**Background**

Small fabrication shops are changing from TIG to hand-held laser welding. Our welding machine already contains the laser, controller, chiller, gas supply, wire feeder and servo amplifier. It needs a handheld laser welding head that focuses the beam, sweeps it across the seam and feeds filler wire. Welders will hold it for hours, in gloves, among dust and spatter.

**Goals**

- Weld with 3 kW at 1070 nm, with a spot of 0.10 to 0.15 mm.
- Sweep a line across the seam, adjustable from 0 to 5 mm.
- Shift the focus 10 mm each way by hand, and hold it with the nozzle pressed on the work at 30 N.
- Let the welder change the front protective glass in two minutes without tools.
- Fire only with the fibre plugged in, the trigger pressed and the nozzle on the work.
- Guide 0.8 to 1.6 mm wire, adjustable over 20° and 15 mm of reach.

**Constraints**

- 1,500 a year. An upper-middle product: beam quality and service life come before cost, but cost counts.
- At most 1 kg without hoses and cables.
- At most 270 mm long in the barrel's direction, at any focus setting, without the copper nozzle.
- Grip at most 50 mm across wherever the hand closes.
- Trigger force 2 to 5 N.
- Fibre: 50 µm core, 0.1 rad full beam angle, QBH-type plug with 15.5 mm ferrule.
- Copper nozzles: M14 × 1, 8 mm of thread. Wire liner: 5 mm outside.
- Three 6 × 4 mm hoses: water in and out at 3 bar and 1.5 l/min, carrying away 30 W; argon at 1 bar. Water circuit tight at 10 bar.
- Amplifier ±15 V, signals 24 V, M12 plugs.
- ISO 11553-2 for hand-held laser processing devices.

The maker has CNC turning and milling, sheet metal work, printing, electronics assembly and a clean bench. Its suppliers offer castings, mouldings, extrusions, plating, anodising, optics, seals and cable sets.

---

## What the beam asks for

The fibre's 50 µm core must become a spot of 0.10 to 0.15 mm, so the two focal lengths need a ratio of 2 to 3. I take f60 and f150: 50 µm × 150/60 = 0.125 mm. The beam between the lenses is 60 mm × 0.1 rad = 6 mm wide.

Glass of 20 mm, clear over at least 15 mm, is ample. Glass of 30 mm would add 10 mm to the collimator's bore. The grip is 43 mm deep at its hose foot, so it would grow to 53 mm, over the limit of 50.

## Fibre through the grip, motor along the barrel

With the fibre in line behind the barrel, the same optical train would measure about 300 mm with the focus set out. The limit is 270. Running the fibre up the grip folds the beam at one mirror, which can also do the sweeping.

| Motor position | Effect | Verdict |
|---|---|---|
| Shaft across the head | Sweeps the beam up and down, not across the seam | Out |
| Shaft in the mirror's plane, 30° below the barrel | 1° of beam per degree, but the motor's tail ends 29 mm below the beam, in the hand | Out |
| Shaft along the barrel | 0.87° per degree, motor in line with the barrel | Chosen |

A swing of 1.1° each way gives 2 × 150 × 0.87 × tan 1.1° = 5 mm. The motor's own stops are at 10°.

The mirror is 28 × 14 × 2 mm. The beam meets it at 60° and covers 6/cos 60° = 12 mm of its length. The bond starts 8.5 mm from the centre, 2.5 mm clear of the beam. Light that leaks through the coating therefore reaches the cooled block instead of the glue.

## Changing glass without opening the nose

A screwed window ring at the front would mean removing the nozzle and its block at every change. I use a drawer from above instead. Seven turns of a captive thumbscrew lift it off its neck seal, and a quarter-turn retainer releases the glass. The 1 mm seal cord sits in a 0.8 mm gap, a squeeze of 20%.

The focusing lens has its own drawer behind. A second window protects the collimating lens from the fibre side.

## Focus that stays put under 30 N

Moving the lens would put a sliding seal beside clean optics. I move the nozzle tube instead, and a slit collet holds it. A hand torque of 2 N m on M18 gives about 2/(0.2 × 0.018) = 560 N of thrust. The 20° cone turns this into about 1,000 N radially, and friction of 0.15 holds about 150 N, less what it takes to close the collet. Pushing on the nozzle also drives the collet into its cone.

The 30 N push acts 29 mm from the grip joint, which makes 0.9 N m. That is at most 20 N on each of the two far M2.5 screws.

## Water and gas inside the walls

Loose hoses inside the grip would add joints near the optics and cool only where they touch. Three 3 mm drillings run through grip, head block and barrel: water, gas, water. The water passes under both drawers, 3 mm below their slots, and turns back through a plugged cross drilling. O-rings seal each passage at both joints. At 1.5 l/min, 30 W warms the water by 30/(25 g/s × 4.2) = 0.3 K.

Gas enters ahead of the front window, whose seal keeps it from the lenses.

## Three permissions to fire

- **Fibre:** two insulated pins in the socket bridge the plug's interlock rings.
- **Trigger:** a sealed 3 N switch. The button travels 1.3 mm and stops on the switch body.
- **Nozzle:** the front block is insulated from the barrel by a 1.5 mm laminate and four bushes. A spring pin picks up its 24 V signal.

The fibre's bayonet ring must be lifted before it turns. Its spring holds it down with (7 − 4.6) mm × 12 N/mm = 29 N. Lifting it 1.6 mm over the dogs takes 48 N.

## Making 1,500 a year

Casting the three body pieces would need tools, and most faces and all the passages would still be machined. Pores beside water and optics are a further risk. Billet suits this volume.

| Pieces | Material | Process and what it asks |
|---|---|---|
| Head block, barrel, grip | Aluminium 6061-T6, anodised | Milled, deep-drilled; straight passages, rounded pocket corners |
| Cover, clamp, drawers, trigger housing, mirror holder, bracket, lug | Same | Milled; flat faces to hold, cutter radii |
| Motor cap, collar, collet sleeve | Same | Turned, then milled; thread reliefs |
| Front block | 6061-T6, conductive coat | Turned, then milled; no anodising, since it carries the contact current |
| Lock rings, lens spacer | 6061-T6, anodised | Turned, rings slotted; even walls |
| Nozzle and collimator tubes, fibre socket, bayonet ring, dust plug, thumbscrew, retainer | Stainless 303 | Turned, milled where needed; seats in one chucking |
| Collet, spring nut | Brass C360 | Turned, slit or slotted |
| Wire guide tube, tip, nuts, coupling | Brass C360, nickel | Turned from round or hexagon bar |
| Insulator; button; board | G10; acetal; FR4 | Routed; milled; etched and soldered |
| Swivel holder | G10 laminate | Milled; layers run along the wire and the arm |

Motor, optics, seals, hoses, fittings, switch, contact pins and screws are bought. The cable set is made up and tested aside, and unplugs as one unit.

## Building from the mirror outward

1. Seat the motor and fix the bonded mirror on its shaft.
2. Add the barrel, motor clamp and grip, then the hoses; leak-test.
3. Fit the trigger with its leads.
4. Build socket and collimator in clean air and slide them into the grip.
5. Lay in the cable set, test every pole, and close cap and cover.
6. Load both drawers.
7. Fit insulator, front block, collet, sleeve and tube.
8. Add the wire guide, centre the beam and test-weld.

## Check against the brief

| Target | Verdict |
|---|---|
| 3 kW | To be tested |
| Spot 0.10 to 0.15 mm | Met: 0.125 mm by calculation |
| Sweep 0 to 5 mm | Met: 5 mm at 1.1°; the beam clears the 9 mm tube bore by about 1 mm |
| Focus 10 mm each way | Met: 11.2 mm inward; outward the tube can pull free, so the scale marks the 10 mm |
| Hold 30 N | About 150 N calculated; to be tested |
| Glass in two minutes, no tools | To be tested: it is laid out for fingers alone, but the retainer's slot is only 3 mm wide for a gloved hand and must give way to larger finger notches if the trial fails |
| Three firing conditions | Not shown yet without filler wire: the head gives three signals, but the fibre contacts' places are estimates and the machine must demand all three; missed with filler wire, since the guide can swing the wire onto the live nozzle, see below |
| Wire 0.8 to 1.6 mm | Met for 1.6 mm: 1.8 mm bore; 0.8 mm passes, but needs a closer tip, see below |
| Wire angle 20°, reach 15 mm | Reach met: 18 mm. Angle 87° with the tube forward, about 50° with it drawn fully back, where the trigger is in the way; whether 20° remain with the wire kept off the live nozzle must be checked with the copper nozzle on |
| 1 kg | Met: about 900 g |
| 270 mm | Met: 238 mm with the focus 10 mm out, over the bayonet ring |
| Grip 50 mm | Met: 43 mm at the hose foot, 48.5 mm over the trigger button; the hook lug, below the hand, reaches about 53 mm |
| Trigger 2 to 5 N | Met by the switch's rating: 3 N |
| Fibre, nozzle, liner, hoses, plugs, voltages | Provided; the fibre socket's cone, pins and contact places must be checked against the laser maker's drawing. Motor specified for the ±15 V amplifier, signals at 24 V |
| Cooling; 10 bar | Flow, pressure loss and tightness to be tested |
| ISO 11553-2 | To be assessed with the whole machine |
| Service life, dust and spatter | Not shown; motor, trigger switch and drawer seals need an endurance test among dust and spatter |
| Cost | Not costed |

Weak spots I accept or still have to settle:

- The wire guide is bolted to the live front block. With a metal swivel holder, filler wire touching the work could close the nozzle circuit early, because anodising is not rated insulation. The holder is therefore G10 laminate, and the guide's metal stays at least 5 mm from the live bracket at every angle.
- The guide can still swing the wire against the live tube or nozzle, which closes the circuit with the nozzle lifted. A fixed stop won't do: set to clear the nozzle with the focus 10 mm out, it would make the wire miss the seam by about 20 × tan 26° = 10 mm with the focus 10 mm in. Before release a restraint that follows the nozzle must be worked out with the copper nozzle's outline; the model doesn't have it. The machine's test must show that the laser stays off with the wire on the work and the nozzle lifted, at every setting left to the guide.
- Pushed fully in, the live tube enters the barrel with 1.8 mm of clearance all round. With the nozzle trimmed to its limit in height, about 0.5 mm remains. A touch could close the nozzle circuit, so the barrel's bore must be lined with thin insulation there, with a hole for the gas, before release; the thread insert above leaves under 1 mm of wall for widening it.
- Wire of 0.8 mm has 1 mm of play in the tip. A second tip with a smaller bore must be drawn for thin wire.
- With the window drawer out, the focusing lens is open to shop air. The slot needs a cover for the change, which isn't in the model yet.
- Lifting the bayonet ring with 48 N is stiff in gloves. If welders can't manage it, the spring must be softened and its hold on the plug worked out again.
- The motor's mounting sizes and plug poles need its maker's drawing before release.

design.py (build123d, millimetres) builds the pieces and their assembly, and ends with product, the parts list, where each made piece names the folder of its shop programs. Its other words: bodies: what moves as one, the first standing still; joins: how the copies of a body hold; joints: a tree, each at 0 in the pose drawn; after: joints that move first; holds_by: the pair that keeps a setting, or hand, or load; stops: copies that meet at the end of a range; couples: gears, screws, belts and cables; springs: their two ends; order: each copy with the way it comes from, and how far; show: about six seconds of the product at work; stands: false if it is held, hung or bolted down; comes_out: pulls right out; slack: loose by nature, but captive; tube: a soft hose that may be pinched shut; part_of: the larger machine; yearly: how many are made in a year; spec: the ratings, loads, sizes and flows of such a product; harnesses: wires and cables with their ends, holds and runs, cut to length. Part 1 of 3:

FILE: design.py
"""Handheld wobble laser welding head. The beam leaves along -x; y runs across the head."""
from collections import namedtuple
from math import cos, radians, sin, sqrt, tan

from build123d import *


# Body. x, z start at the mirror's face; u runs down the grip and v toward its back.
WIDTH = 33
TOP, BOTTOM, EDGE_R = 15, -18, 4
SIDE, MID = WIDTH / 2, (TOP + BOTTOM) / 2
BARREL_X, HEAD_X, CAP_X = -60.5, -17, 32.5
GRIP_ANGLE, GRIP_U, GRIP_END = 60, 34, 101.5
GRIP_FRONT, GRIP_BACK, BACK_R, STUB_BACK = -20, 15.5, 10, 16
PORT_U, PORT_V, PORT_ANGLE, FOOT_HALF, FOOT_BACK = 111.3, -22.3, 20, 5.3, -14.8
HEIGHT = 272  # of the beam over the floor

# Beam path
BEAM_D, CHAMBER_D, CHAMBER_END, SPIGOT_L = 14.5, 20, 19, 1.5
GLASS_D, SEAT_D, WINDOW_T, WASHER_T, RING_T, RING_BORE = 20, 20.1, 3, 0.5, 3, 17
RING_THREAD = (21, 0.5)
FOCUS_T, FOCUS_R, COLLIMATOR_T, COLLIMATOR_R = 4.5, 67.5, 5, 27  # f150 and f60 in fused silica
MIRROR_L, MIRROR_W, MIRROR_T = 28, 14, 2
MOTOR_X, MOTOR_D, MOTOR_L, SHAFT_D, SHAFT_L, SHAFT_FLAT, HOLDER_SCREW_X = 20, 14.3, 38, 3, 8.5, 1.2, 16
CLAMP_T, SLIT, PINCH_Y, PINCH_Z, PROBE_AT = 9, 1, -4.5, -11.2, (-5.5, 8.3)
COLLIMATOR_D, COLLIMATOR_U, COLLIMATOR_SEAT, SPACER_T, WEB_T = 24, 55, 9, 3, 6

# Passages for water, gas, water, and for the wires
LINE_D, LINE_YS, LINE_Z, LINE_V, CROSS_X = 3, (-10, 0, 10), -14.3, -15.5, -57.3
RECESS_D, RECESS_T, HOSE_D, HOSE_BORE, HOSE_GRIP = 6.2, 1.1, 6, 4, 5.96
CONTACT_D, CONTACT_Y, CONTACT_Z, CONTACT_EXIT = 2, -14.5, 1, -9.5
LEAD_U, LEAD_Y, LEAD_V = 21, -5, -9.5
DUCT_SINK, DUCT_FRONT, DUCT_NARROW, DUCT_TOP, DUCT_BOTTOM, GROOVE_X = 2.5, -12, -8.3, 3.6, -7.5, 22
DUCT_FLOOR, CLAMP_FLAT = DUCT_SINK - SIDE, -9.5

# Cables
MOTOR_CABLE_D, SIGNAL_CABLE_D, SHRINK_WALL, BRAID_D = 5.7, 3.5, 0.45, 9.8
FERRITE_L, TIE_W, TIE_T = 35, 2.5, 1

# Screw places across the barrel (y, z) and across the grip (y, v)
TIE_AT, TIE_SINK = [(-8.4, 10), (8.4, 10), (-10, -8.5), (10, -8.5)], 4.5
FRONT_AT = [(y, z) for y in (-12.2, 12.2) for z in (-9.6, 9.6)]
CAP_AT, CAP_SEAT = [(-13, 11.7), (13, 11.7)], 2.5
CLAMP_AT = [(10.5, 0), (4, 9.3)]
GRIP_AT = [(y, v) for y in (-6.8, 6.8) for v in (-6.8, 6.8)]
DOWEL_AT = [(-10, 0), (10, 0)]
SIDE_SET_US, BACK_SET_U, SET_GROOVE_D, SET_GROOVE_W = (70, 92), 92, 22.4, 3.2

# Drawers
LID_T, LID_HALF, LID_FRONT, LID_SEAM, LID_END = 1.5, 14, -53.5, -40.5, -12.5
LID_Z, THUMB_X, LID_SCREW_X, LID_SCREW_YS, TONGUE_HALF = TOP - LID_T, -56, -14.8, (-11.8, 11.8), 6
DRAWER_HALF, SLOT_FLOOR, SLOT_R, PLAY, LEAD_IN = 12.5, -11.5, 2.6, 0.1, 0.6
STEP_Z, STEP_HALF = -9.8, 6.5  # the slots' floors step up over the water passages
NECK_Z, NECK_W, NECK_T, CLIP_T, CLIP_ROOM, INSERT_D, INSERT_L = 12.15, 1.3, 0.7, 0.6, 6.4, 5, 4
Drawer = namedtuple("Drawer", "x thick lip bore")  # front face, thickness, the lip that the glass or its seal lies on
WINDOW, FOCUS = Drawer(-49.5, 8, 0.8, 18.5), Drawer(-36, 10, 1.5, RING_BORE)
SEAL_FLANGE, SEAL_OUT, CUSHION, LUG_D, LUG_X = 0.5, 0.4, 0.85, 21.4, 6.8

# Nose
INSULATOR_T, PLATE_T, BOSS_D, BOSS_L, NECK_L, NOSE_L = 1.5, 5, 23, 10.5, 3, 25
PLATE_X = BARREL_X - INSULATOR_T - PLATE_T
NOSE_X = PLATE_X - NOSE_L
SLEEVE_X, SLEEVE_L, SLEEVE_D, SLEEVE_WALL, SLEEVE_AF, SLEEVE_HEX_L = -99.3, 19.3, 21, 4.3, 17, 3.3
TUBE_X, TUBE_L, TUBE_D, TUBE_HEAD_D, TUBE_HEAD_L, TUBE_CONE_L = -138.5, 72.5, 11, 17, 24, 3
CONE_D, CONE_ANGLE, CONE_L, COLLET_L = 15, 20, 5, 7
BUSH_SINK, BUSH_D, BUSH_T, BUSH_NECK, NOZZLE_TRIM = 3.2, 6.2, 1.2, 3.2, 1.2
SCALE_AT, TICKS = 29, 21
FLUTES, FLUTE_D = 10, 4

# Cap, cover, trigger
CAP_L, CAP_D, CAP_BORE, CAP_CONE, CAP_FLUTE_AT = 42.5, 32.5, 29, 12, 25
COVER_T, COVER_HOLLOW, COVER_EDGE, COVER_END = 3.5, 2.6, 0.8, 91.5
CABLE_FRONT, CABLE_BACK, CABLE_SINK, CABLE_U, WAIST_U = -11, -0.5, 3.5, 82, 87
TRIGGER_U, BASE_T, TRIGGER_H, TRIGGER_WALL, BUTTON_H, STROKE = 30, 4, 9, 1.2, 12.5, 1.3
TRIGGER_AT = [(x, y) for x in (-14.3, 11.2) for y in (-5, 5)]
BOARD_T, SWITCH_H, LEAD_AT, LEAD_PITCH = 0.8, 3.5, (LEAD_U - TRIGGER_U, 4.7), 2

# Fibre socket for the 15.5 ferrule of a QBH plug; cone, pins and contacts are estimates, not taken from the standard
COLLAR_D, COLLAR_L, COLLAR_FLAT_L = 35, 27.5, 9.5
SOCKET_U, SOCKET_L, SOCKET_D, FERRULE_D, PIN_D, PIN_L = 120, 29, 32.5, 15.5, 2.5, 20
BAYONET_U, BAYONET_L, BAYONET_D, BAYONET_TURN = 139, 12, 33, 45
BAYONET_BORE, DOG_H, LIFT, SHIM_T, SPRING_L = 28.2, 1.5, 1.9, 0.5, 4.6
STOP_U, STOP_D, CONTACT_U, CONTACT_PITCH, CONTACT_PRESS, LINK_D, LINK_Y = 141.1, 2.5, 133.9, 4, 0.5, 7.5, 13
PLUG_U, PLUG_L, PLUG_HEAD_U = 141, 15, 152.25
GUIDE_D, PIN_U = FERRULE_D + 0.05, SOCKET_U + SOCKET_L - PIN_D / 2

# Wire guide; its x runs along the wire, from the middle of the holder
PIVOT_X, PIVOT_Z, WIRE_ANGLE, WIRE_DROP = -71, -37, 26, 20
NOTCH_HALF, NOTCH_Z, FOOT_T, BRACKET_YS, LAP_Y, STRIP_T = 9, -13, 2.5, (-6.4, 6.4), -3, 7
HOLDER_D, HOLDER_L, ARM_T, NUT_WASHER_T, NUT_T = 16, 9, 4, 1.6, 6.8
WIRE_TUBE_X, WIRE_TUBE_L, WIRE_THREAD = -36.5, 54.5, (8, 1)
TIP_L, TIP_FLANGE, TIP_NUT_X, TIP_NUT_L, TIP_NUT_AF = 17.5, 3, -43, 12, 10
COUPLING_X, COUPLING_L, COUPLING_AF, LINER_SCREW_X = HOLDER_L / 2 + NUT_WASHER_T + NUT_T, 19.6, 12, 9.6
REACH = 18  # how far the two nuts can set the tube back

# Hook lug, in the frame of the foot
LUG_T, LUG_HALF, LUG_END, LUG_AT = 1.8, 1.75, 7.3, [(-3, -5), (-3, 5)]
HOOK_AT, HOOK_LEAN, RING_L = (3, -8.7), 6, 14

# Frames
GUN = Pos(0, 0, HEIGHT)
SLANT = Rot(0, GRIP_ANGLE, 0)
GRIP = GUN * SLANT
PORT = Pos(PORT_U, 0, PORT_V) * Rot(0, PORT_ANGLE, 0)
FOOT = GRIP * PORT
TRIGGER = GRIP * Pos(TRIGGER_U, 0, GRIP_FRONT) * Rot(180, 0, 0)
WIRE = GUN * Pos(PIVOT_X, 0, PIVOT_Z) * Rot(0, WIRE_ANGLE, 0) * Pos(0, 0, -WIRE_DROP)
HOOK = FOOT * Pos(HOOK_AT[0], 0, HOOK_AT[1]) * Rot(0, -HOOK_LEAN, 0)
MIRROR = Rot(0, GRIP_ANGLE / 2, 0)
X, Y, Z = Vector(1, 0, 0), Vector(0, 1, 0), Vector(0, 0, 1)
UP = (Align.CENTER, Align.CENTER, Align.MIN)
PITCH = {2: 0.4, 2.5: 0.45, 3: 0.5, 4: 0.7, INSERT_D: 0.5, 6: 1}

# Features, which the shop's programs read as well
Outline = namedtuple("Outline", "plane corners start end")  # corners (a, b, radius), extruded from start to end
Holes = namedtuple("Holes", "spots way d depth kind", defaults=["drill"])  # drill, flat, bore, ream, tap, flat tap, sink
Thread = namedtuple("Thread", "male d pitch start end")
Arcs = namedtuple("Arcs", "radius width middles half start end")  # slots round the x axis, at angles from y
Turned = namedtuple("Turned", "outside inside threads", defaults=[[]])  # (x, diameter), from front to back


def spot(frame, x=0, y=0, z=0):
    return (frame * Pos(x, y, z)).position


def local(frame, x=0, y=0, z=0):
    return spot(frame, x, y, z) - GUN.position


def way(frame, x=0, y=0, z=0):
    return (spot(frame, x, y, z) - frame.position).normalized()


def side_view(frame, x, z, radius=0):
    """A corner given in a slanted frame, as seen from the side."""
    p = spot(frame, x, 0, z)
    return p.X, p.Z, radius


def across(x, places, frame=Pos()):
    return [spot(frame, x, y, z) for y, z in places]


def box(a0, a1, b0, b1, radius=0):
    return [(a0, b0, radius), (a1, b0, radius), (a1, b1, radius), (a0, b1, radius)]


def mirrored(corners):
    return corners + [(a, -b, radius) for a, b, radius in reversed(corners)]


def hexagon(flats, turn=0):
    r = flats / sqrt(3)
    return [(r * cos(radians(turn + a)), r * sin(radians(turn + a)), 0) for a in range(0, 360, 60)]


def sketch_of(outline):
    with BuildSketch(outline.plane.offset(outline.start), mode=Mode.PRIVATE) as sketch:
        Polygon(*[c[:2] for c in outline.corners], align=None)
        for a, b, radius in outline.corners:
            if radius:
                fillet(sketch.vertices().sort_by_distance((a, b, 0))[0], radius)
    return sketch.sketch


def pad(outline, mode=Mode.ADD):
    extrude(sketch_of(outline), outline.end - outline.start, dir=outline.plane.z_dir, mode=mode)


def cut(*outlines):
    for outline in outlines:
        pad(outline, Mode.SUBTRACT)


def spin(points, plane=Plane.XY, mode=Mode.ADD):
    """Revolves (x, diameter) points about the plane's x axis."""
    with BuildSketch(plane, mode=Mode.PRIVATE) as sketch:
        Polygon(*[(x, d / 2) for x, d in points], align=None)
    revolve(sketch.sketch, Axis(plane.origin, plane.x_dir), mode=mode)


def turn(piece):
    inside = piece.inside or [(piece.outside[0][0], 0), (piece.outside[-1][0], 0)]
    spin(piece.outside + inside[::-1])


def pilot(holes):
    """Diameter and depth of the drill that goes before a tap or reamer."""
    if "tap" in holes.kind:
        return holes.d - PITCH[holes.d], holes.depth + 1.8 * PITCH[holes.d]
    if holes.kind == "ream":
        return round(holes.d - 0.2, 1), holes.depth + 0.6
    return holes.d, holes.depth


def drill(*groups):
    for holes in groups:
        core, deep = pilot(holes)
        point = 0 if holes.kind in ("flat", "flat tap", "bore") else core / 2 * tan(radians(20))
        mouth = [(0, holes.d), (holes.depth, holes.d)]
        if holes.kind == "sink":
            mouth = [(0, holes.d + 2.3), (1.15, holes.d), (deep, holes.d)]
        steps = mouth + ([(holes.depth, core), (deep, core)] if core < holes.d else [])
        for p in holes.spots:
            plane = Plane(p, x_dir=holes.way, z_dir=Plane(p, z_dir=holes.way).x_dir)
            spin([(0, 0), *steps, (deep + point, 0)], plane, Mode.SUBTRACT)


def flute_places(d, depth):
    r = d / 2 + FLUTE_D / 2 - depth
    angles = [radians((k + 0.5) * 360 / FLUTES) for k in range(FLUTES)]
    return [(r * cos(a), r * sin(a)) for a in angles]


def cut_flutes(start, places, length, d=FLUTE_D):
    """Flutes along x, which begin with a ball end."""
    with Locations(*[Plane((start, y, z), z_dir=X * length) for y, z in places]):
        Cylinder(d / 2, abs(length), align=UP, mode=Mode.SUBTRACT)
        Sphere(d / 2, mode=Mode.SUBTRACT)


def diamond_knurl(d, start, end, count=44, deep=0.22):
    """Vee grooves that cross at 30 degrees each way."""
    places = [Rot(k * 360 / count, 0, 0) * Pos((start + end) / 2, 0, d / 2) for k in range(count)]
    for lean in (-30, 30):
        with Locations(*[place * Rot(0, 0, lean) for place in places]):
            Box((end - start) / cos(radians(lean)), deep * sqrt(2), deep * sqrt(2), rotation=(45, 0, 0), mode=Mode.SUBTRACT)


def cut_arcs(arcs):
    for middle in arcs.middles:
        with BuildSketch(Plane.YZ.offset(arcs.start), mode=Mode.PRIVATE) as slot:
            with BuildLine(mode=Mode.PRIVATE):
                arc = CenterArc((0, 0), arcs.radius, middle - arcs.half, 2 * arcs.half)
            SlotArc(arc, arcs.width)
        extrude(slot.sketch, arcs.end - arcs.start, mode=Mode.SUBTRACT)


def side_edges(part, keep):
    return [e for e in part.edges() if abs(abs(e.center().Y) - SIDE) < 0.01 and keep(e.center())]


def section(start, end, mid=MID):
    return Outline(Plane.YZ, box(-SIDE, SIDE, BOTTOM - MID + mid, TOP - MID + mid, EDGE_R), start, end)


def v_at_z(v, z, radius=0):
    """The corner where a line along the grip crosses the level z."""
    return (v - z * cos(radians(GRIP_ANGLE))) / sin(radians(GRIP_ANGLE)), z, radius


# Head block: mirror chamber, motor seat, and the bend of the three passages
DOWN_GRIP, TO_BACK = way(SLANT, x=1), way(SLANT, z=1)
BEND_X = v_at_z(LINE_V, LINE_Z)[0]
BEND_U = Vector(BEND_X, 0, LINE_Z).dot(DOWN_GRIP)
BARREL_LINES = [(y, LINE_Z) for y in LINE_YS]
GRIP_LINES = [(y, LINE_V) for y in LINE_YS]
COVER_AT_HEAD = [(29.7, 6.6), (-5, -5.5), side_view(SLANT, 14.5, 2)[:2]]
COVER_AT_GRIP, COVER_AT_BORE = [(38, -11), (76.5, -11)], [(57, 2), (89, 2)]
HEAD_SIDE = Outline(Plane.XZ, [
    (HEAD_X, TOP, 0), (HEAD_X, BOTTOM, 0), v_at_z(GRIP_FRONT, BOTTOM, 6.5), side_view(SLANT, GRIP_U, GRIP_FRONT),
    side_view(SLANT, GRIP_U, STUB_BACK), v_at_z(STUB_BACK, BOTTOM, 2.05), (CAP_X, BOTTOM, 0), (CAP_X, TOP, 0)], -SIDE, SIDE)
HEAD_RECESS = Outline(Plane.XY, box(HEAD_X - 5, LID_END + 0.1, -SIDE - 4, SIDE + 4), LID_Z, TOP)
DUCT_NOSE = [(-11.4, DUCT_TOP, 1.6), (-11.4, -2.5, 1.6), (-1.8, -2.5, 1.5), side_view(SLANT, 6.5, -3.5, 1.5), side_view(SLANT, 10, DUCT_FRONT, 1.6)]
DUCT_KNEE = v_at_z(CABLE_BACK, DUCT_BOTTOM, 3)
HEAD_DUCT = Outline(Plane.XZ, [*DUCT_NOSE, side_view(SLANT, GRIP_U + 3, DUCT_FRONT, 1.6), side_view(SLANT, GRIP_U + 3, CABLE_BACK, 1.6), DUCT_KNEE,
                               (GROOVE_X + 3, DUCT_BOTTOM, 1.6), (GROOVE_X + 3, DUCT_TOP, 1.6)], -DUCT_FLOOR, SIDE)
MOTOR_GROOVE = Outline(Plane.XZ, box(GROOVE_X, CAP_X + 4, MID - 3, MID + 3, 2.1), -CLAMP_FLAT, SIDE)
HEAD_FRONT_HOLES = {
    "mirror chamber": Holes([(HEAD_X, 0, 0)], X, CHAMBER_D, CHAMBER_END - HEAD_X, "bore"),
    "shaft": Holes([(CHAMBER_END, 0, 0)], X, 10, 2, "flat"),
    "O-ring recesses": Holes(across(HEAD_X, BARREL_LINES), X, RECESS_D, RECESS_T, "flat"),
    "water and gas": Holes(across(HEAD_X, BARREL_LINES), X, LINE_D, BEND_X - HEAD_X + 0.9),
    "tie screws": Holes(across(HEAD_X, TIE_AT), X, 2.7, 25),
    "contact wire": Holes([(HEAD_X, CONTACT_Y, CONTACT_Z)], X, CONTACT_D, CONTACT_EXIT - HEAD_X)}
HEAD_BACK_HOLES = {
    "motor seat": Holes([(CAP_X, 0, 0)], -X, MOTOR_D + 0.02, CAP_X - MOTOR_X, "bore"),
    "tie screw heads": Holes(across(CAP_X, TIE_AT), -X, 4.8, TIE_SINK, "flat"),
    "tie screws": Holes(across(CAP_X, TIE_AT), -X, 2.7, 26),
    "cap screws": Holes(across(CAP_X, CAP_AT), -X, 2, 6.2, "tap"),
    "clamp screws": Holes(across(CAP_X, CLAMP_AT), -X, 2.5, 5.8, "tap")}
HEAD_STUB_HOLES = {
    "beam": Holes([spot(SLANT, GRIP_U)], -DOWN_GRIP, BEAM_D, 30, "flat"),
    "O-ring recesses": Holes(across(GRIP_U, GRIP_LINES, SLANT), -DOWN_GRIP, RECESS_D, RECESS_T, "flat"),
    "water and gas": Holes(across(GRIP_U, GRIP_LINES, SLANT), -DOWN_GRIP, LINE_D, GRIP_U - BEND_U + 0.9),
    "grip screws": Holes(across(GRIP_U, GRIP_AT, SLANT), -DOWN_GRIP, 2.5, 6.8, "tap"),
    "dowels": Holes(across(GRIP_U, DOWEL_AT, SLANT), -DOWN_GRIP, 2.48, 4, "ream")}
HEAD_SIDE_HOLES = {
    "cover screws": Holes([(x, -SIDE, z) for x, z in COVER_AT_HEAD], Y, 2, 5.2, "tap"),
    "key to the mirror holder": Holes([(HOLDER_SCREW_X, DUCT_FLOOR, 0)], Y, 4, 6, "tap"),
    "trigger wires": Holes([spot(SLANT, LEAD_U, DUCT_FLOOR, LEAD_V)], Y, 4, LEAD_Y - DUCT_FLOOR + 1)}
HEAD_TOP_HOLES = {"lid screws": Holes([(LID_SCREW_X, y, LID_Z) for y in LID_SCREW_YS], -Z, 2.5, 5.4, "tap")}
HEAD_TRIGGER_HOLES = {
    "trigger screws": Holes([spot(SLANT, TRIGGER_U + x, y, GRIP_FRONT) for x, y in TRIGGER_AT[:2]], TO_BACK, 2, 4.6, "tap"),
    "trigger wires": Holes([spot(SLANT, LEAD_U, LEAD_Y, GRIP_FRONT)], TO_BACK, 3, LEAD_V - GRIP_FRONT + 0.5, "sink")}  # its mouth clears the board's pads


def make_head_block():
    with BuildPart() as head:
        pad(HEAD_SIDE)
        ends = lambda c: min(abs(c.X - HEAD_X), abs(c.X - CAP_X), abs(c.dot(DOWN_GRIP) - GRIP_U)) < 0.01
        fillet(side_edges(head, lambda c: not ends(c)), EDGE_R)
        cut(HEAD_RECESS, HEAD_DUCT, MOTOR_GROOVE)
        for holes in (HEAD_FRONT_HOLES, HEAD_BACK_HOLES, HEAD_STUB_HOLES, HEAD_SIDE_HOLES, HEAD_TOP_HOLES, HEAD_TRIGGER_HOLES):
            drill(*holes.values())
    return head.part


# Barrel: two drawer slots, the water's turn, and the gas inlet ahead of the window
BARREL_SECTION = section(BARREL_X, HEAD_X)
BARREL_SPIGOT_D = CHAMBER_D - 0.04
EAR_X, EAR_Y = LID_FRONT - 0.1, TONGUE_HALF + 0.1
BARREL_RECESS = Outline(Plane.XY, mirrored([(BARREL_X - 4, EAR_Y, 0), (EAR_X, EAR_Y, 1.8), (EAR_X, SIDE + 4, 0), (HEAD_X + 6, SIDE + 4, 0)]), LID_Z, TOP)
SLOTS, SLOT_STEPS = ([Outline(Plane.XY, box(d.x - PLAY, d.x + d.thick + PLAY, -half, half, SLOT_R), floor, top) for d in (WINDOW, FOCUS)]
                     for half, floor, top in ((DRAWER_HALF + PLAY, STEP_Z, LID_Z), (STEP_HALF, SLOT_FLOOR, STEP_Z)))
SEAL_WALL_X, BORE_LEAD_IN = WINDOW.x - PLAY, 0.4
GAS_X, GAS_Z, GAS_ANGLE = -55.4, -6, 60  # the inlet passes 3 clear of the water's turn
GAS_INLET = Holes([(GAS_X, 0, GAS_Z)], way(Rot(0, GAS_ANGLE, 0), x=1), 2.5, (GAS_Z - LINE_Z) / sin(radians(GAS_ANGLE)), "flat")
BARREL_BACK_HOLES = {
    "beam": Holes([(HEAD_X + SPIGOT_L, 0, 0)], -X, BEAM_D, HEAD_X + SPIGOT_L - BARREL_X + 1),
    "tie screws": Holes(across(HEAD_X, TIE_AT), -X, 2.5, 5.8, "tap")}
BARREL_FRONT_HOLES = {"front screws": Holes(across(BARREL_X, FRONT_AT), X, 2.5, 5.8, "tap")}
BARREL_TOP_HOLES = {"thread insert": Holes([(THUMB_X, 0, LID_Z)], -Z, INSERT_D, INSERT_L + 0.4, "flat tap")}
BARREL_DEEP_HOLES = {
    "water": Holes(across(HEAD_X, BARREL_LINES[::2]), -X, LINE_D, HEAD_X - CROSS_X + 0.5),
    "gas": Holes([(HEAD_X, 0, LINE_Z)], -X, LINE_D, 34.8),
    "contact wire": Holes([(HEAD_X, CONTACT_Y, CONTACT_Z)], -X, CONTACT_D, HEAD_X - BARREL_X + 1)}
BARREL_CROSS_HOLES = {
    "water turn": Holes([(CROSS_X, SIDE, LINE_Z)], -Y, LINE_D, SIDE - LINE_YS[0] + 0.9),
    "plug": Holes([(CROSS_X, SIDE, LINE_Z)], -Y, 4, 5.5, "tap")}


def make_barrel():
    with BuildPart() as barrel:
        pad(BARREL_SECTION)
        with BuildSketch(Plane.YZ.offset(HEAD_X)):
            Circle(BARREL_SPIGOT_D / 2)
        extrude(amount=SPIGOT_L)
        cut(BARREL_RECESS, *SLOTS, *SLOT_STEPS)
        mouths = barrel.faces().filter_by(Plane.XY).filter_by_position(Axis.Z, LID_Z - 0.1, LID_Z + 0.1)[0].inner_wires()
        chamfer(mouths.edges(), LEAD_IN)  # the slots' mouths and the bore's edge let the seals by
        spin([(SEAL_WALL_X - 2 * BORE_LEAD_IN, 0), (SEAL_WALL_X - 2 * BORE_LEAD_IN, BEAM_D - 2 * BORE_LEAD_IN),
              (SEAL_WALL_X, BEAM_D + 2 * BORE_LEAD_IN), (SEAL_WALL_X, 0)], mode=Mode.SUBTRACT)
        for holes in (BARREL_BACK_HOLES, BARREL_FRONT_HOLES, BARREL_TOP_HOLES, BARREL_DEEP_HOLES, BARREL_CROSS_HOLES):
            drill(*holes.values())
        drill(GAS_INLET)
    return barrel.part


# Grip, with x along u and z along v: collimator seat, and the foot with its three ports
OUT_OF_PORT = way(PORT, x=1)


def foot_meets(offset, v, radius=0):
    """The corner where the foot's front or back face reaches the level v."""
    p = spot(PORT, z=offset)
    return p.X - (v - p.Z) / tan(radians(PORT_ANGLE)), v, radius


PORT_BEND_U = foot_meets(0, LINE_V)[0]
GRIP_SIDE = Outline(Plane.XZ, [
    (GRIP_U, GRIP_BACK, 0), (GRIP_U, GRIP_FRONT, 0), foot_meets(-FOOT_HALF, GRIP_FRONT, 60), side_view(PORT, 0, -FOOT_HALF),
    side_view(PORT, 0, FOOT_HALF), foot_meets(FOOT_HALF, FOOT_BACK), (GRIP_END, FOOT_BACK, 0), (GRIP_END, GRIP_BACK, 0)], -SIDE, SIDE)
# The duct narrows at the cover's screws, has a bay for a plug pair between them, and runs out under the cable sleeve
DUCT_SIDE = [(GRIP_U + 2, DUCT_NARROW, 2), (40, DUCT_NARROW, 2), (44, DUCT_FRONT, 2), (70, DUCT_FRONT, 2), (74, DUCT_NARROW, 2), (79, DUCT_NARROW, 1), (80, DUCT_FRONT, 1.6)]
RUN_OUT_FRONT, RUN_OUT_BACK = -13.5, -1.5
GRIP_DUCT = Outline(Plane.XZ, [
    (GRIP_U - 4, CABLE_BACK, 1.6), (GRIP_U - 4, DUCT_FRONT - 2, 1.6), *DUCT_SIDE, (COVER_END, DUCT_FRONT, 2), (GRIP_END - 2, RUN_OUT_FRONT, 2),
    (GRIP_END + 4, RUN_OUT_FRONT, 1.6), (GRIP_END + 4, RUN_OUT_BACK, 1.6), (GRIP_END - 1.7, RUN_OUT_BACK, 1), (GRIP_END - 1.7, 4.5, 2.1),
    (COVER_END + 0.5, 4.5, 2.1), (COVER_END + 0.5, CABLE_BACK, 0)], -DUCT_FLOOR, SIDE)
CABLE_BED = Outline(Plane.XZ, box(CABLE_U - 2, GRIP_END - 2, DUCT_FRONT, CABLE_BACK, 1.6), SIDE - CABLE_SINK, -DUCT_FLOOR)
COLLIMATOR_BORE = Holes([(GRIP_END, 0, 0)], -X, COLLIMATOR_D, GRIP_END - GRIP_U - WEB_T, "bore")
GRIP_TOP_HOLES = {
    "beam": Holes([(GRIP_U, 0, 0)], X, BEAM_D, WEB_T + 1),
    "grip screws": Holes(across(GRIP_U, GRIP_AT), X, 2.7, WEB_T + 0.5),
    "dowels": Holes(across(GRIP_U, DOWEL_AT), X, 2.53, WEB_T + 0.5, "ream")}
GRIP_NEAR_HOLES = {
    "cover screws": Holes([(u, -SIDE, v) for u, v in COVER_AT_GRIP], Y, 2, 5.8, "tap"),
    "short cover screws": Holes([(u, -SIDE, v) for u, v in COVER_AT_BORE], Y, 2, 3.1, "flat tap")}  # blind over the collimator
GRIP_FAR_HOLES = {"collimator screws": Holes([(u, SIDE, 0) for u in SIDE_SET_US], -Y, 3, 5.7, "tap")}
GRIP_DEEP_HOLES = {"water and gas": Holes(across(GRIP_U, GRIP_LINES), X, LINE_D, PORT_BEND_U - GRIP_U + 0.5)}
GRIP_PORT_HOLES = {
    "hose fittings": Holes([spot(PORT, y=y) for y in LINE_YS], -OUT_OF_PORT, 6, 6.5, "tap"),
    "water and gas": Holes([spot(PORT, y=y) for y in LINE_YS], -OUT_OF_PORT, LINE_D, (PORT_U - PORT_BEND_U) / OUT_OF_PORT.X + 0.5)}
GRIP_JIG_HOLES = {
    "collimator screw": Holes([(BACK_SET_U, 0, GRIP_BACK)], -Z, 3, 4.7, "tap"),
    "trigger screws": Holes([(TRIGGER_U + x, y, GRIP_FRONT) for x, y in TRIGGER_AT[2:]], Z, 2, 4.6, "tap"),
    "lug screws": Holes([spot(PORT, x, y, -FOOT_HALF) for x, y in LUG_AT], way(PORT, z=1), 2, 4.8, "tap")}


def make_grip():
    with BuildPart() as grip:
        pad(GRIP_SIDE)
        fillet(side_edges(grip, lambda c: c.Z > GRIP_BACK - 0.01), BACK_R)
        fillet(side_edges(grip, lambda c: c.Z < GRIP_FRONT + 0.01 and c.X < PORT_U - 3), EDGE_R)
        cut(GRIP_DUCT, CABLE_BED)
        drill(COLLIMATOR_BORE)
        chamfer(grip.faces().filter_by(Axis.X).filter_by_position(Axis.X, GRIP_END - 0.1, GRIP_END + 0.1)[0].inner_wires()[0].edges(), LEAD_IN)
        for holes in (GRIP_TOP_HOLES, GRIP_NEAR_HOLES, GRIP_FAR_HOLES, GRIP_DEEP_HOLES, GRIP_PORT_HOLES, GRIP_JIG_HOLES):
            drill(*holes.values())
    return grip.part


# Side cover, with its back on y = 0: a channel for the wires, and a mouth that clamps the cable sleeve
COVER_SIDE = Outline(Plane.XZ, [
    (-13, 9.6, 7), (-13, -5.1, 3), side_view(SLANT, COVER_END, -13.8, 1), side_view(SLANT, COVER_END, 5, 1),
    v_at_z(5, -13.4, 1.6), (CAP_X, -13.4, 1), (CAP_X, 9.6, 1)], 0, COVER_T)
COVER_CHANNEL = Outline(Plane.XZ, [*DUCT_NOSE, *[side_view(SLANT, *corner) for corner in (
    (GRIP_U - 2, DUCT_FRONT, 1.6), *DUCT_SIDE, (WAIST_U - 2, DUCT_FRONT, 1.6), (WAIST_U, CABLE_FRONT, 1), (COVER_END + 3, CABLE_FRONT, 1.6),
    (COVER_END + 3, CABLE_BACK, 1.6))], DUCT_KNEE, (CAP_X - 2, DUCT_BOTTOM, 1.6), (CAP_X - 2, DUCT_TOP, 1.6)], 0, COVER_HOLLOW)
COVER_AT = COVER_AT_HEAD + [side_view(SLANT, u, v)[:2] for u, v in COVER_AT_GRIP + COVER_AT_BORE]
COVER_HOLES = {"cover screws": Holes([(x, -COVER_T, z) for x, z in COVER_AT], Y, 2.2, COVER_T + 0.5, "sink")}


def make_side_cover():
    with BuildPart() as cover:
        pad(COVER_SIDE)
        chamfer(cover.faces().sort_by(Axis.Y)[0].edges(), COVER_EDGE)
        cut(COVER_CHANNEL)
        drill(*COVER_HOLES.values())
    return cover.part


# Motor cap: square at the head block, round and fluted behind
CAP = Turned([(0, 44), (1.5, 44), (CAP_CONE, CAP_D), (CAP_L - 2, CAP_D), (CAP_L - 0.6, CAP_D - 1.2), (CAP_L, CAP_D - 4)],
             [(0, CAP_BORE + 0.6), (0.3, CAP_BORE), (CAP_L - 3, CAP_BORE), (CAP_L - 3, 0), (CAP_L, 0)])
CAP_SECTION = section(0, CAP_L, mid=0)
CAP_FLUTES = flute_places(CAP_D, 0.45)
CAP_HOLES = {
    "screw heads": Holes([(CAP_CONE, y, z - MID) for y, z in CAP_AT], -X, 4.2, CAP_CONE - CAP_SEAT, "flat"),
    "screws": Holes([(0, y, z - MID) for y, z in CAP_AT], X, 2.2, CAP_SEAT + 0.5)}


def make_motor_cap():
    with BuildPart() as cap:
        turn(CAP)
        pad(CAP_SECTION, Mode.INTERSECT)
        cut_flutes(CAP_FLUTE_AT, CAP_FLUTES, CAP_L)
        drill(*CAP_HOLES.values())
    return cap.part


# Motor clamp: its rim centres the cap, its flat lets the wires by
CLAMP_D = CAP_BORE - 0.1
CLAMP_WAY = Outline(Plane.YZ, box(CLAMP_FLAT - 12, CLAMP_FLAT, -20, 20), 0, CLAMP_T)
CLAMP_SLIT = Outline(Plane.YZ, box(-SLIT / 2, SLIT / 2, BOTTOM, 0), 0, CLAMP_T)
CLAMP_HOLES = {
    "motor seat": Holes([(CLAMP_T, 0, 0)], -X, MOTOR_D + 0.02, CLAMP_T + 0.5, "ream"),
    "fixing screws": Holes(across(CLAMP_T, CLAMP_AT), -X, 2.7, CLAMP_T + 0.5),
    "probe": Holes(across(CLAMP_T, [PROBE_AT]), -X, 3.1, 6, "flat")}
PINCH_HOLES = {
    "screw head": Holes([(CLAMP_T / 2, CLAMP_FLAT, PINCH_Z)], Y, 4.8, PINCH_Y - CLAMP_FLAT, "flat"),
    "near jaw": Holes([(CLAMP_T / 2, PINCH_Y, PINCH_Z)], Y, 2.7, -PINCH_Y, "flat"),
    "far jaw": Holes([(CLAMP_T / 2, 0, PINCH_Z)], Y, 2.5, 13, "tap")}


def make_motor_clamp():
    with BuildPart() as clamp:
        with BuildSketch(Plane.YZ), Locations((0, MID)):
            Circle(CLAMP_D / 2)
        extrude(amount=CLAMP_T)
        cut(CLAMP_WAY, CLAMP_SLIT)
        drill(*CLAMP_HOLES.values(), *PINCH_HOLES.values())
    return clamp.part


# Mirror holder: the mirror is bonded by its root, against a ledge, and its back is clear behind the beam
HUB_HALF, HOLDER_HALF, HUB_END, ROOT, LEDGE = 2.6, 3.5, CHAMBER_END - 0.5, 8.5, 1
HOLDER_SIDE = Outline(Plane.XZ, [
    (HUB_END, HUB_HALF, 0.5), (11.3, HUB_HALF, 1), side_view(MIRROR, ROOT, MIRROR_T - LEDGE),
    side_view(MIRROR, MIRROR_L / 2 + 1.2, MIRROR_T - LEDGE), (HUB_END, -HUB_HALF, 1)], -HOLDER_HALF, HOLDER_HALF)
MIRROR_BED = Outline(Plane(MIRROR), box(ROOT - 4, MIRROR_L / 2, -8, 8), MIRROR_T - LEDGE - 0.5, MIRROR_T)
SHAFT_SEAT = Holes([(HUB_END, 0, 0)], -X, SHAFT_D + 0.02, 10, "ream")
HOLDER_HOLES = {"set screw": Holes([(HOLDER_SCREW_X, -HOLDER_HALF, 0)], Y, 2, 3.2, "tap")}


def make_mirror_holder():
    with BuildPart() as holder:
        pad(HOLDER_SIDE)
        cut(MIRROR_BED)
        drill(SHAFT_SEAT, *HOLDER_HOLES.values())
    return holder.part


# Drawers, with the front face on x = 0 and the lid in one piece with the carrier; an O-ring round the neck shuts the slot
def drawer_carrier(drawer):
    return Outline(Plane.XY, box(0, drawer.thick, -DRAWER_HALF, DRAWER_HALF, SLOT_R), STEP_Z + PLAY, LID_Z)


def drawer_foot(drawer):
    return Outline(Plane.XY, box(0, drawer.thick, 2 * PLAY - STEP_HALF, STEP_HALF - 2 * PLAY, SLOT_R), SLOT_FLOOR + PLAY, STEP_Z + PLAY)


def drawer_neck(drawer, inset=NECK_T):
    corners = box(inset, drawer.thick - inset, inset - DRAWER_HALF, DRAWER_HALF - inset, SLOT_R - inset)
    return Outline(Plane.XY, corners, NECK_Z - NECK_W / 2, NECK_Z + NECK_W / 2)


def drawer_seat(drawer):
    return [(0, drawer.bore), (drawer.lip, drawer.bore), (drawer.lip, SEAT_D)]


def build_drawer(drawer, lid, seat, holes):
    neck = drawer_neck(drawer)
    for outline in (drawer_foot(drawer), drawer_carrier(drawer)._replace(end=neck.start), neck, drawer_carrier(drawer)._replace(start=neck.end), lid):
        pad(outline)
    spin([(0, 0), *seat, (drawer.thick, 0)], mode=Mode.SUBTRACT)
    drill(*holes.values())


# Window drawer: the glass clamps the seal's flange behind the lip; the retainer's lugs enter at the sides and turn into the undercut
GLASS_X = WINDOW.lip + SEAL_FLANGE
RETAINER_X = GLASS_X + WINDOW_T
UNDERCUT = [(RETAINER_X + 0.5, SEAT_D), (RETAINER_X + 0.5, LUG_D + 0.2), (LUG_X, LUG_D + 0.2), (LUG_X, SEAT_D)]
WINDOW_SEAT = [*drawer_seat(WINDOW), *UNDERCUT, (WINDOW.thick, SEAT_D)]
WINDOW_LID = Outline(Plane.XY, [(x - WINDOW.x, y, r) for x, y, r in mirrored([
    (BARREL_X + 0.3, TONGUE_HALF, 2), (LID_FRONT, TONGUE_HALF, 1.6), (LID_FRONT, LID_HALF, 1), (LID_SEAM - 0.1, LID_HALF, 1)])], LID_Z, TOP)
WINDOW_LID_HOLES = {"thumbscrew": Holes([(THUMB_X - WINDOW.x, 0, TOP)], -Z, 3.4, LID_T + 0.5)}
LUG_ENTRY = Outline(Plane.YZ, box(-DRAWER_HALF - 3, DRAWER_HALF + 3, -3.5, 3.5), LUG_X - 0.2, WINDOW.thick)
CLIP_SLOT = Outline(Plane.XY, box(BARREL_X - WINDOW.x - 4, THUMB_X - WINDOW.x + CLIP_ROOM / 2, -CLIP_ROOM / 2, CLIP_ROOM / 2, 3.1),
                    LID_Z, LID_Z + CLIP_T + 0.1)


def make_window_drawer():
    with BuildPart() as drawer:
        build_drawer(WINDOW, WINDOW_LID, WINDOW_SEAT, WINDOW_LID_HOLES)
        cut(LUG_ENTRY, CLIP_SLOT)
    return drawer.part


# Quarter-turn retainer, with the glass's back on x = 0: its O-ring presses the glass and keeps the lugs from turning
LUG_BACK, RETAINER_L, RETAINER_BORE = LUG_X - RETAINER_X, WINDOW.thick - RETAINER_X - 0.1, 15.5
RETAINER = Turned([(0.05, 17.3), (CUSHION, 17.3), (CUSHION, LUG_D), (LUG_BACK, LUG_D), (LUG_BACK, 19.6), (RETAINER_L, 19.6)],
                  [(0.05, RETAINER_BORE), (RETAINER_L, RETAINER_BORE)])
BETWEEN_LUGS = Arcs(GLASS_D / 2 + 1.5, 3, (0, 180), 68, 0, LUG_BACK)
FINGER_SLOT = Outline(Plane.YZ, box(-13, 13, -1.5, 1.5), RETAINER_L - 1, RETAINER_L)


def make_window_retainer():
    with BuildPart() as retainer:
        turn(RETAINER)
        cut_arcs(BETWEEN_LUGS)
        cut(FINGER_SLOT)
    return retainer.part


FOCUS_THREAD = Thread(False, *RING_THREAD, FOCUS.thick, FOCUS.lip + 3.2)
FOCUS_SEAT = [*drawer_seat(FOCUS), (FOCUS_THREAD.end - 0.8, SEAT_D), (FOCUS_THREAD.end - 0.8, 20.5), (FOCUS_THREAD.end, 20.5),
              (FOCUS_THREAD.end, FOCUS_THREAD.d), (FOCUS.thick, FOCUS_THREAD.d)]
FOCUS_LID = Outline(Plane.XY, box(LID_SEAM + 0.1 - FOCUS.x, LID_END - FOCUS.x, -LID_HALF, LID_HALF, 1), LID_Z, TOP)
FOCUS_LID_HOLES = {
    "lid screws": Holes([(LID_SCREW_X - FOCUS.x, y, TOP) for y in LID_SCREW_YS], -Z, 2.7, LID_T + 0.5),
    "pull thread": Holes([(2.9, 0, TOP)], -Z, 2.5, 3.2, "flat tap")}  # a lid screw goes in here to draw the drawer out


def make_lens_drawer():
    with BuildPart() as drawer:
        build_drawer(FOCUS, FOCUS_LID, FOCUS_SEAT, FOCUS_LID_HOLES)
    return drawer.part


# Lock ring for both lenses
LOCK_RING = Turned([(0, 20.3), (0.35, RING_THREAD[0]), (RING_T - 0.35, RING_THREAD[0]), (RING_T, 20.3)],
                   [(0, RING_BORE), (RING_T, RING_BORE)], [Thread(True, *RING_THREAD, 0, RING_T)])
SPANNER_SLOT = Outline(Plane.YZ, box(-13, 13, -0.75, 0.75), RING_T - 0.8, RING_T)


def make_lock_ring():
    with BuildPart() as ring:
        turn(LOCK_RING)
        cut(SPANNER_SLOT)
    return ring.part


def make_turned(piece):
    with BuildPart() as part:
        turn(piece)
    return part.part


# Thumbscrew, with the underside of its head on x = 0; a clip under the lid keeps it, so it jacks the drawer out and is its handle
THUMB_L, THUMB_D, THUMB_H, THUMB_FLUTE_AT = LID_T + 3.8, 9, 6.6, 2
THUMBSCREW = Turned([(-THUMB_L, 2.3), (0.35 - THUMB_L, 3), (-LID_T, 3), (-LID_T, 2.3), (CLIP_T + 0.05 - LID_T, 2.3), (CLIP_T + 0.05 - LID_T, 3),
                     (0, 3), (0, THUMB_D - 0.4), (0.2, THUMB_D), (THUMB_H - 0.6, THUMB_D), (THUMB_H, THUMB_D - 1.2)], [],
                    [Thread(True, 3, 0.5, -THUMB_L, -LID_T)])
THUMB_FLUTES = flute_places(THUMB_D, 0.3)


def make_thumbscrew():
    with BuildPart() as screw:
        turn(THUMBSCREW)
        cut_flutes(THUMB_FLUTE_AT, THUMB_FLUTES, THUMB_H)
    return screw.part


INSULATOR_SECTION = section(0, INSULATOR_T)
INSULATOR_HOLES = {
    "front screws": Holes(across(0, FRONT_AT), X, 2.7, INSULATOR_T + 0.1),
    "contact pin": Holes([(0, CONTACT_Y, CONTACT_Z)], X, CONTACT_D, INSULATOR_T + 0.1)}
INSULATOR_BORE = 21.2


def make_insulator():
    with BuildPart() as insulator:
        pad(INSULATOR_SECTION)
        drill(Holes([(0, 0, 0)], X, INSULATOR_BORE, INSULATOR_T, "flat"), *INSULATOR_HOLES.values())
    return insulator.part


# Front block, with its nose on x = 0: collet cone, plate, slots to centre the nozzle in height
# It carries the nozzle's contact current, so it has a clear conversion coat and is not anodised
def cone_d(x):
    return CONE_D - 2 * x * tan(radians(CONE_ANGLE))


NOSE_THREAD, FRONT_L = Thread(True, 18, 1, 0, NOSE_L - BOSS_L - NECK_L), NOSE_L + PLATE_T
FRONT = Turned([(0, 16.6), (0.7, 18), (NOSE_THREAD.end, 18), (NOSE_THREAD.end, 14), (NOSE_L - BOSS_L, 14), (NOSE_L - BOSS_L, BOSS_D - 0.6),
                (NOSE_L - BOSS_L + 0.3, BOSS_D), (NOSE_L, BOSS_D), (NOSE_L, 46), (FRONT_L, 46)],
               [(0, CONE_D), (CONE_L, cone_d(CONE_L)), (CONE_L, TUBE_D + 0.03), (FRONT_L, TUBE_D + 0.03)], [NOSE_THREAD])
FRONT_SECTION = section(0, FRONT_L)
FRONT_SLOTS = [Outline(Plane.YZ, box(y - r, y + r, z - r - NOZZLE_TRIM, z + r + NOZZLE_TRIM, r - 0.1), NOSE_L, NOSE_L + deep)
               for r, deep in ((BUSH_D / 2 + 0.1, BUSH_SINK), (BUSH_NECK / 2 + 0.1, PLATE_T)) for y, z in FRONT_AT]
BRACKET_NOTCH = Outline(Plane.XY, box(NOSE_L - 4, FRONT_L + 4, -NOTCH_HALF, NOTCH_HALF), BOTTOM, NOTCH_Z)
NOTCH_HOLES = {"bracket screws": Holes([(NOSE_L + PLATE_T / 2, y, NOTCH_Z) for y in BRACKET_YS], Z, 2.5, 6.2, "tap")}


def make_front_block():
    with BuildPart() as front:
        turn(FRONT)
        pad(FRONT_SECTION, Mode.INTERSECT)
        cut(*FRONT_SLOTS, BRACKET_NOTCH)
        drill(*NOTCH_HOLES.values())
    return front.part


# Collet, slit on one side
COLLET_X = SLEEVE_X + SLEEVE_WALL
COLLET_OUT = NOSE_X - COLLET_X
COLLET = Turned([(0, CONE_D - 0.6), (0.3, CONE_D), (COLLET_OUT, CONE_D), (COLLET_L, cone_d(COLLET_L - COLLET_OUT))],
                [(0, TUBE_D - 0.03), (COLLET_L, TUBE_D - 0.03)])
COLLET_SLIT = Outline(Plane.YZ, box(-SLIT / 2, SLIT / 2, 0, CONE_D), 0, COLLET_L)


def make_collet():
    with BuildPart() as collet:
        turn(COLLET)
        cut(COLLET_SLIT)
    return collet.part


SLEEVE = Turned([(0, 17.9), (0.3, 18.5), (SLEEVE_HEX_L, 18.5), (SLEEVE_HEX_L, SLEEVE_D - 1.6), (SLEEVE_HEX_L + 1.5, SLEEVE_D),
                 (SLEEVE_L - 0.5, SLEEVE_D), (SLEEVE_L, SLEEVE_D - 1)],
                [(0, TUBE_D + 0.2), (SLEEVE_WALL, TUBE_D + 0.2), (SLEEVE_WALL, 17), (SLEEVE_WALL + 1.6, 17), (SLEEVE_WALL + 1.6, 18), (SLEEVE_L, 18)],
                [Thread(False, NOSE_THREAD.d, NOSE_THREAD.pitch, SLEEVE_L, SLEEVE_WALL + 1.6)])
SLEEVE_HEX = Outline(Plane.YZ, hexagon(SLEEVE_AF, 30), 0, SLEEVE_HEX_L)
SLEEVE_FLUTES = flute_places(SLEEVE_D, 0.3)


def make_sleeve():
    with BuildPart() as sleeve:
        turn(SLEEVE)
        with BuildSketch(Plane.YZ):
            Circle(SLEEVE_D)
            Polygon(*[c[:2] for c in SLEEVE_HEX.corners], align=None, mode=Mode.SUBTRACT)
        extrude(amount=SLEEVE_HEX_L, mode=Mode.SUBTRACT)
        with BuildSketch(Plane.YZ), Locations(*SLEEVE_FLUTES):
            Circle(FLUTE_D / 2)
        extrude(amount=SLEEVE_L, mode=Mode.SUBTRACT)
    return sleeve.part


# Nozzle tube, with a tick for each millimetre of focus; M14 x 1 (ISO 261) takes the copper nozzle
SHANK_D = TUBE_D - 0.03
TUBE = Turned([(0, TUBE_HEAD_D - 0.8), (0.4, TUBE_HEAD_D), (TUBE_HEAD_L, TUBE_HEAD_D), (TUBE_HEAD_L + TUBE_CONE_L, SHANK_D),
               (TUBE_L - 0.4, SHANK_D), (TUBE_L, SHANK_D - 0.5)],
              [(0, 14), (8, 14), (8, 13), (10, 13), (10, 9), (TUBE_L, 9)], [Thread(False, 14, 1, 0, 8)])
TICK_AT = [(SCALE_AT + k, 0.12 if k % 5 else 0.25) for k in range(TICKS)]  # place, depth


def make_nozzle_tube():
    with BuildPart() as tube:
        turn(TUBE)
        with BuildSketch(Plane.XY):
            for x, deep in TICK_AT:
                root = deep - SHANK_D / 2
                Polygon((x, root), (x - 0.4, root - 0.4), (x + 0.4, root - 0.4), align=None)
        extrude(amount=3, both=True, mode=Mode.SUBTRACT)
    return tube.part

# Collimator tube: lens, spacer and window at the front, grooves for the set screws and the O-ring, thread and pilot into the collar
def groove(middle, width, d):
    return [(middle - width / 2, SLIDE_D), (middle - width / 2, d), (middle + width / 2, d), (middle + width / 2, SLIDE_D)]


SLIDE_L, SLIDE_D, TUBE_PILOT_D, SOCKET_PILOT_D = GRIP_END - COLLIMATOR_U, COLLIMATOR_D - 0.03, 20, 27
SEAL_GROOVE, COLLIMATOR_THREAD = SLIDE_L - 4, Thread(True, 22, 1, SLIDE_L + 5.5, SLIDE_L + 1.5)
COLLIMATOR_L, GLASS_SEAT = SLIDE_L + 10.5, COLLIMATOR_SEAT + SPACER_T + WINDOW_T
COLLIMATOR = Turned(
    [(0, SLIDE_D - 0.6), (0.6, SLIDE_D), *[p for u in SIDE_SET_US for p in groove(u - COLLIMATOR_U, SET_GROOVE_W, SET_GROOVE_D)],
     *groove(SEAL_GROOVE, 2, 21.6), (SLIDE_L, SLIDE_D), (SLIDE_L, 20.6), (SLIDE_L + 1.5, 20.6), (SLIDE_L + 1.5, 22), (SLIDE_L + 4.5, 22),
     (SLIDE_L + 5.5, TUBE_PILOT_D - 0.03), (COLLIMATOR_L - 0.4, TUBE_PILOT_D - 0.03), (COLLIMATOR_L, TUBE_PILOT_D - 0.8)],
    [(0, 21), (6, 21), (6, 20.5), (6.8, 20.5), (6.8, SEAT_D), (GLASS_SEAT, SEAT_D), (GLASS_SEAT, RING_BORE), (COLLIMATOR_L, RING_BORE)],
    [Thread(False, *RING_THREAD, 0, 6), COLLIMATOR_THREAD])


def make_collimator_tube():
    return make_turned(COLLIMATOR)


# Lens spacer: faced up to 1 thicker or thinner, it sets the lens to the fibre's end
SPACER = Turned([(0, GLASS_D), (SPACER_T, GLASS_D)], [(0, RING_BORE), (SPACER_T, RING_BORE)])


def make_lens_spacer():
    return make_turned(SPACER)


# Collar: flats run into the grip's section; two pilots line the socket up with the collimator
SOCKET_THREAD, PILOT_X = (26, 1), 16
COLLAR = Turned(
    [(0, COLLAR_D), (COLLAR_L - 0.4, COLLAR_D), (COLLAR_L, COLLAR_D - 0.8)],
    [(0, 22), (5.8, 22), (5.8, 21), (7.4, 21), (7.4, TUBE_PILOT_D), (PILOT_X, TUBE_PILOT_D), (PILOT_X, 25), (17.8, 25), (17.8, 26),
     (COLLAR_L - 2.3, 26), (COLLAR_L - 2.3, SOCKET_PILOT_D), (COLLAR_L, SOCKET_PILOT_D)],
    [Thread(False, 22, 1, 0, 5.8), Thread(False, *SOCKET_THREAD, COLLAR_L - 2.3, 17.8)])
COLLAR_FLATS = Outline(Plane.YZ, box(-SIDE, SIDE, FOOT_BACK + 0.3, GRIP_BACK), 0, COLLAR_FLAT_L)
COLLAR_RELIEF = Outline(Plane.YZ, box(-SIDE - 5, DUCT_FLOOR, RUN_OUT_FRONT, RUN_OUT_BACK - 1, 2.1), 0, 5)  # the cables bend out of the duct here


def make_collar():
    with BuildPart() as collar:
        pad(COLLAR_FLATS)
        extrude(collar.faces().sort_by(Axis.X)[-1], COLLAR_L - COLLAR_FLAT_L, taper=-45)
        spin(COLLAR.outside + COLLAR.inside[::-1], mode=Mode.INTERSECT)
        cut(COLLAR_RELIEF)
    return collar.part


# Fibre socket: cone seat, keyways for the plug's pins, two dogs that lock the ring, and sectors that end its turn
SEAT_X, BAND_X, SHIM_X = GRIP_END + COLLAR_L - SOCKET_U, BAYONET_U - SOCKET_U - 0.2, STOP_U - SOCKET_U + STOP_D / 2
NUT_X, LAND_D, JOURNAL_D, DOG_D, DOG_HALF = SHIM_X + SHIM_T + LIFT, BAYONET_BORE - 0.08, 22, 19.2, PIN_D / 2 + 0.1
SOCKET = Turned(
    [(0, 24.6), (0.7, 26), (5.5, 26), (5.5, 24.5), (7, 24.5), (7, SOCKET_PILOT_D - 0.03), (SEAT_X, SOCKET_PILOT_D - 0.03), (SEAT_X, SOCKET_D),
     (BAND_X, SOCKET_D), (BAND_X, LAND_D), (SHIM_X - 0.1, LAND_D), (SHIM_X - 0.1, JOURNAL_D), (NUT_X, JOURNAL_D), (NUT_X, 20.2), (NUT_X + 1.2, 20.2),
     (NUT_X + 1.2, RING_THREAD[0]), (SOCKET_L - 0.35, RING_THREAD[0]), (SOCKET_L, 20.3), (SOCKET_L, DOG_D), (SOCKET_L + DOG_H, DOG_D)],
    [(0, 12), (SEAT_X, GUIDE_D), (SOCKET_L + DOG_H, GUIDE_D)],
    [Thread(True, *SOCKET_THREAD, 0, 5.5), Thread(True, *RING_THREAD, SOCKET_L, NUT_X + 1.2)])
LOCKED = Plane(Rot(BAYONET_TURN, 0, 0) * Plane.YZ.location)  # its second axis runs through the dogs and the ring's notches
KEYWAYS = Outline(Plane.YZ, box(-DOG_HALF, DOG_HALF, -12.5, 12.5), SOCKET_L - PIN_D - 0.2, SOCKET_L)
BESIDE_DOGS = [Outline(LOCKED, box(s * DOG_HALF, s * DOG_D, -DOG_D, DOG_D), SOCKET_L, SOCKET_L + DOG_H) for s in (-1, 1)]
SECTORS = Arcs(13.3, 4, (90 - BAYONET_TURN / 2, 270 - BAYONET_TURN / 2), BAYONET_TURN / 2 - 2.2, SHIM_X - STOP_D - 0.3, SHIM_X)
CONTACT_US = [CONTACT_U + s * CONTACT_PITCH / 2 for s in (-1, 1)]
SOCKET_HOLES = {
    "room for the link": Holes([(CONTACT_U - SOCKET_U, SOCKET_D / 2, 0)], -Y, LINK_D, SOCKET_D / 2 - LINK_Y, "flat"),
    "interlock contacts": Holes([(u - SOCKET_U, LINK_Y, 0) for u in CONTACT_US], -Y, 2.5, 6)}
MARK_D, MARK_L, MARK_R = 2, 2, SOCKET_D / 2 + 0.85
MARKS = [(-MARK_R * cos(radians(a)), MARK_R * sin(radians(a))) for a in (0, BAYONET_TURN)]  # index marks for locked and open, cut as flutes


def make_fibre_socket():
    with BuildPart() as socket:
        turn(SOCKET)
        cut(*BESIDE_DOGS, KEYWAYS)
        cut_arcs(SECTORS)
        cut_flutes(BAND_X - MARK_L, MARKS, MARK_L + 1, MARK_D)
        drill(*SOCKET_HOLES.values())
    return socket.part
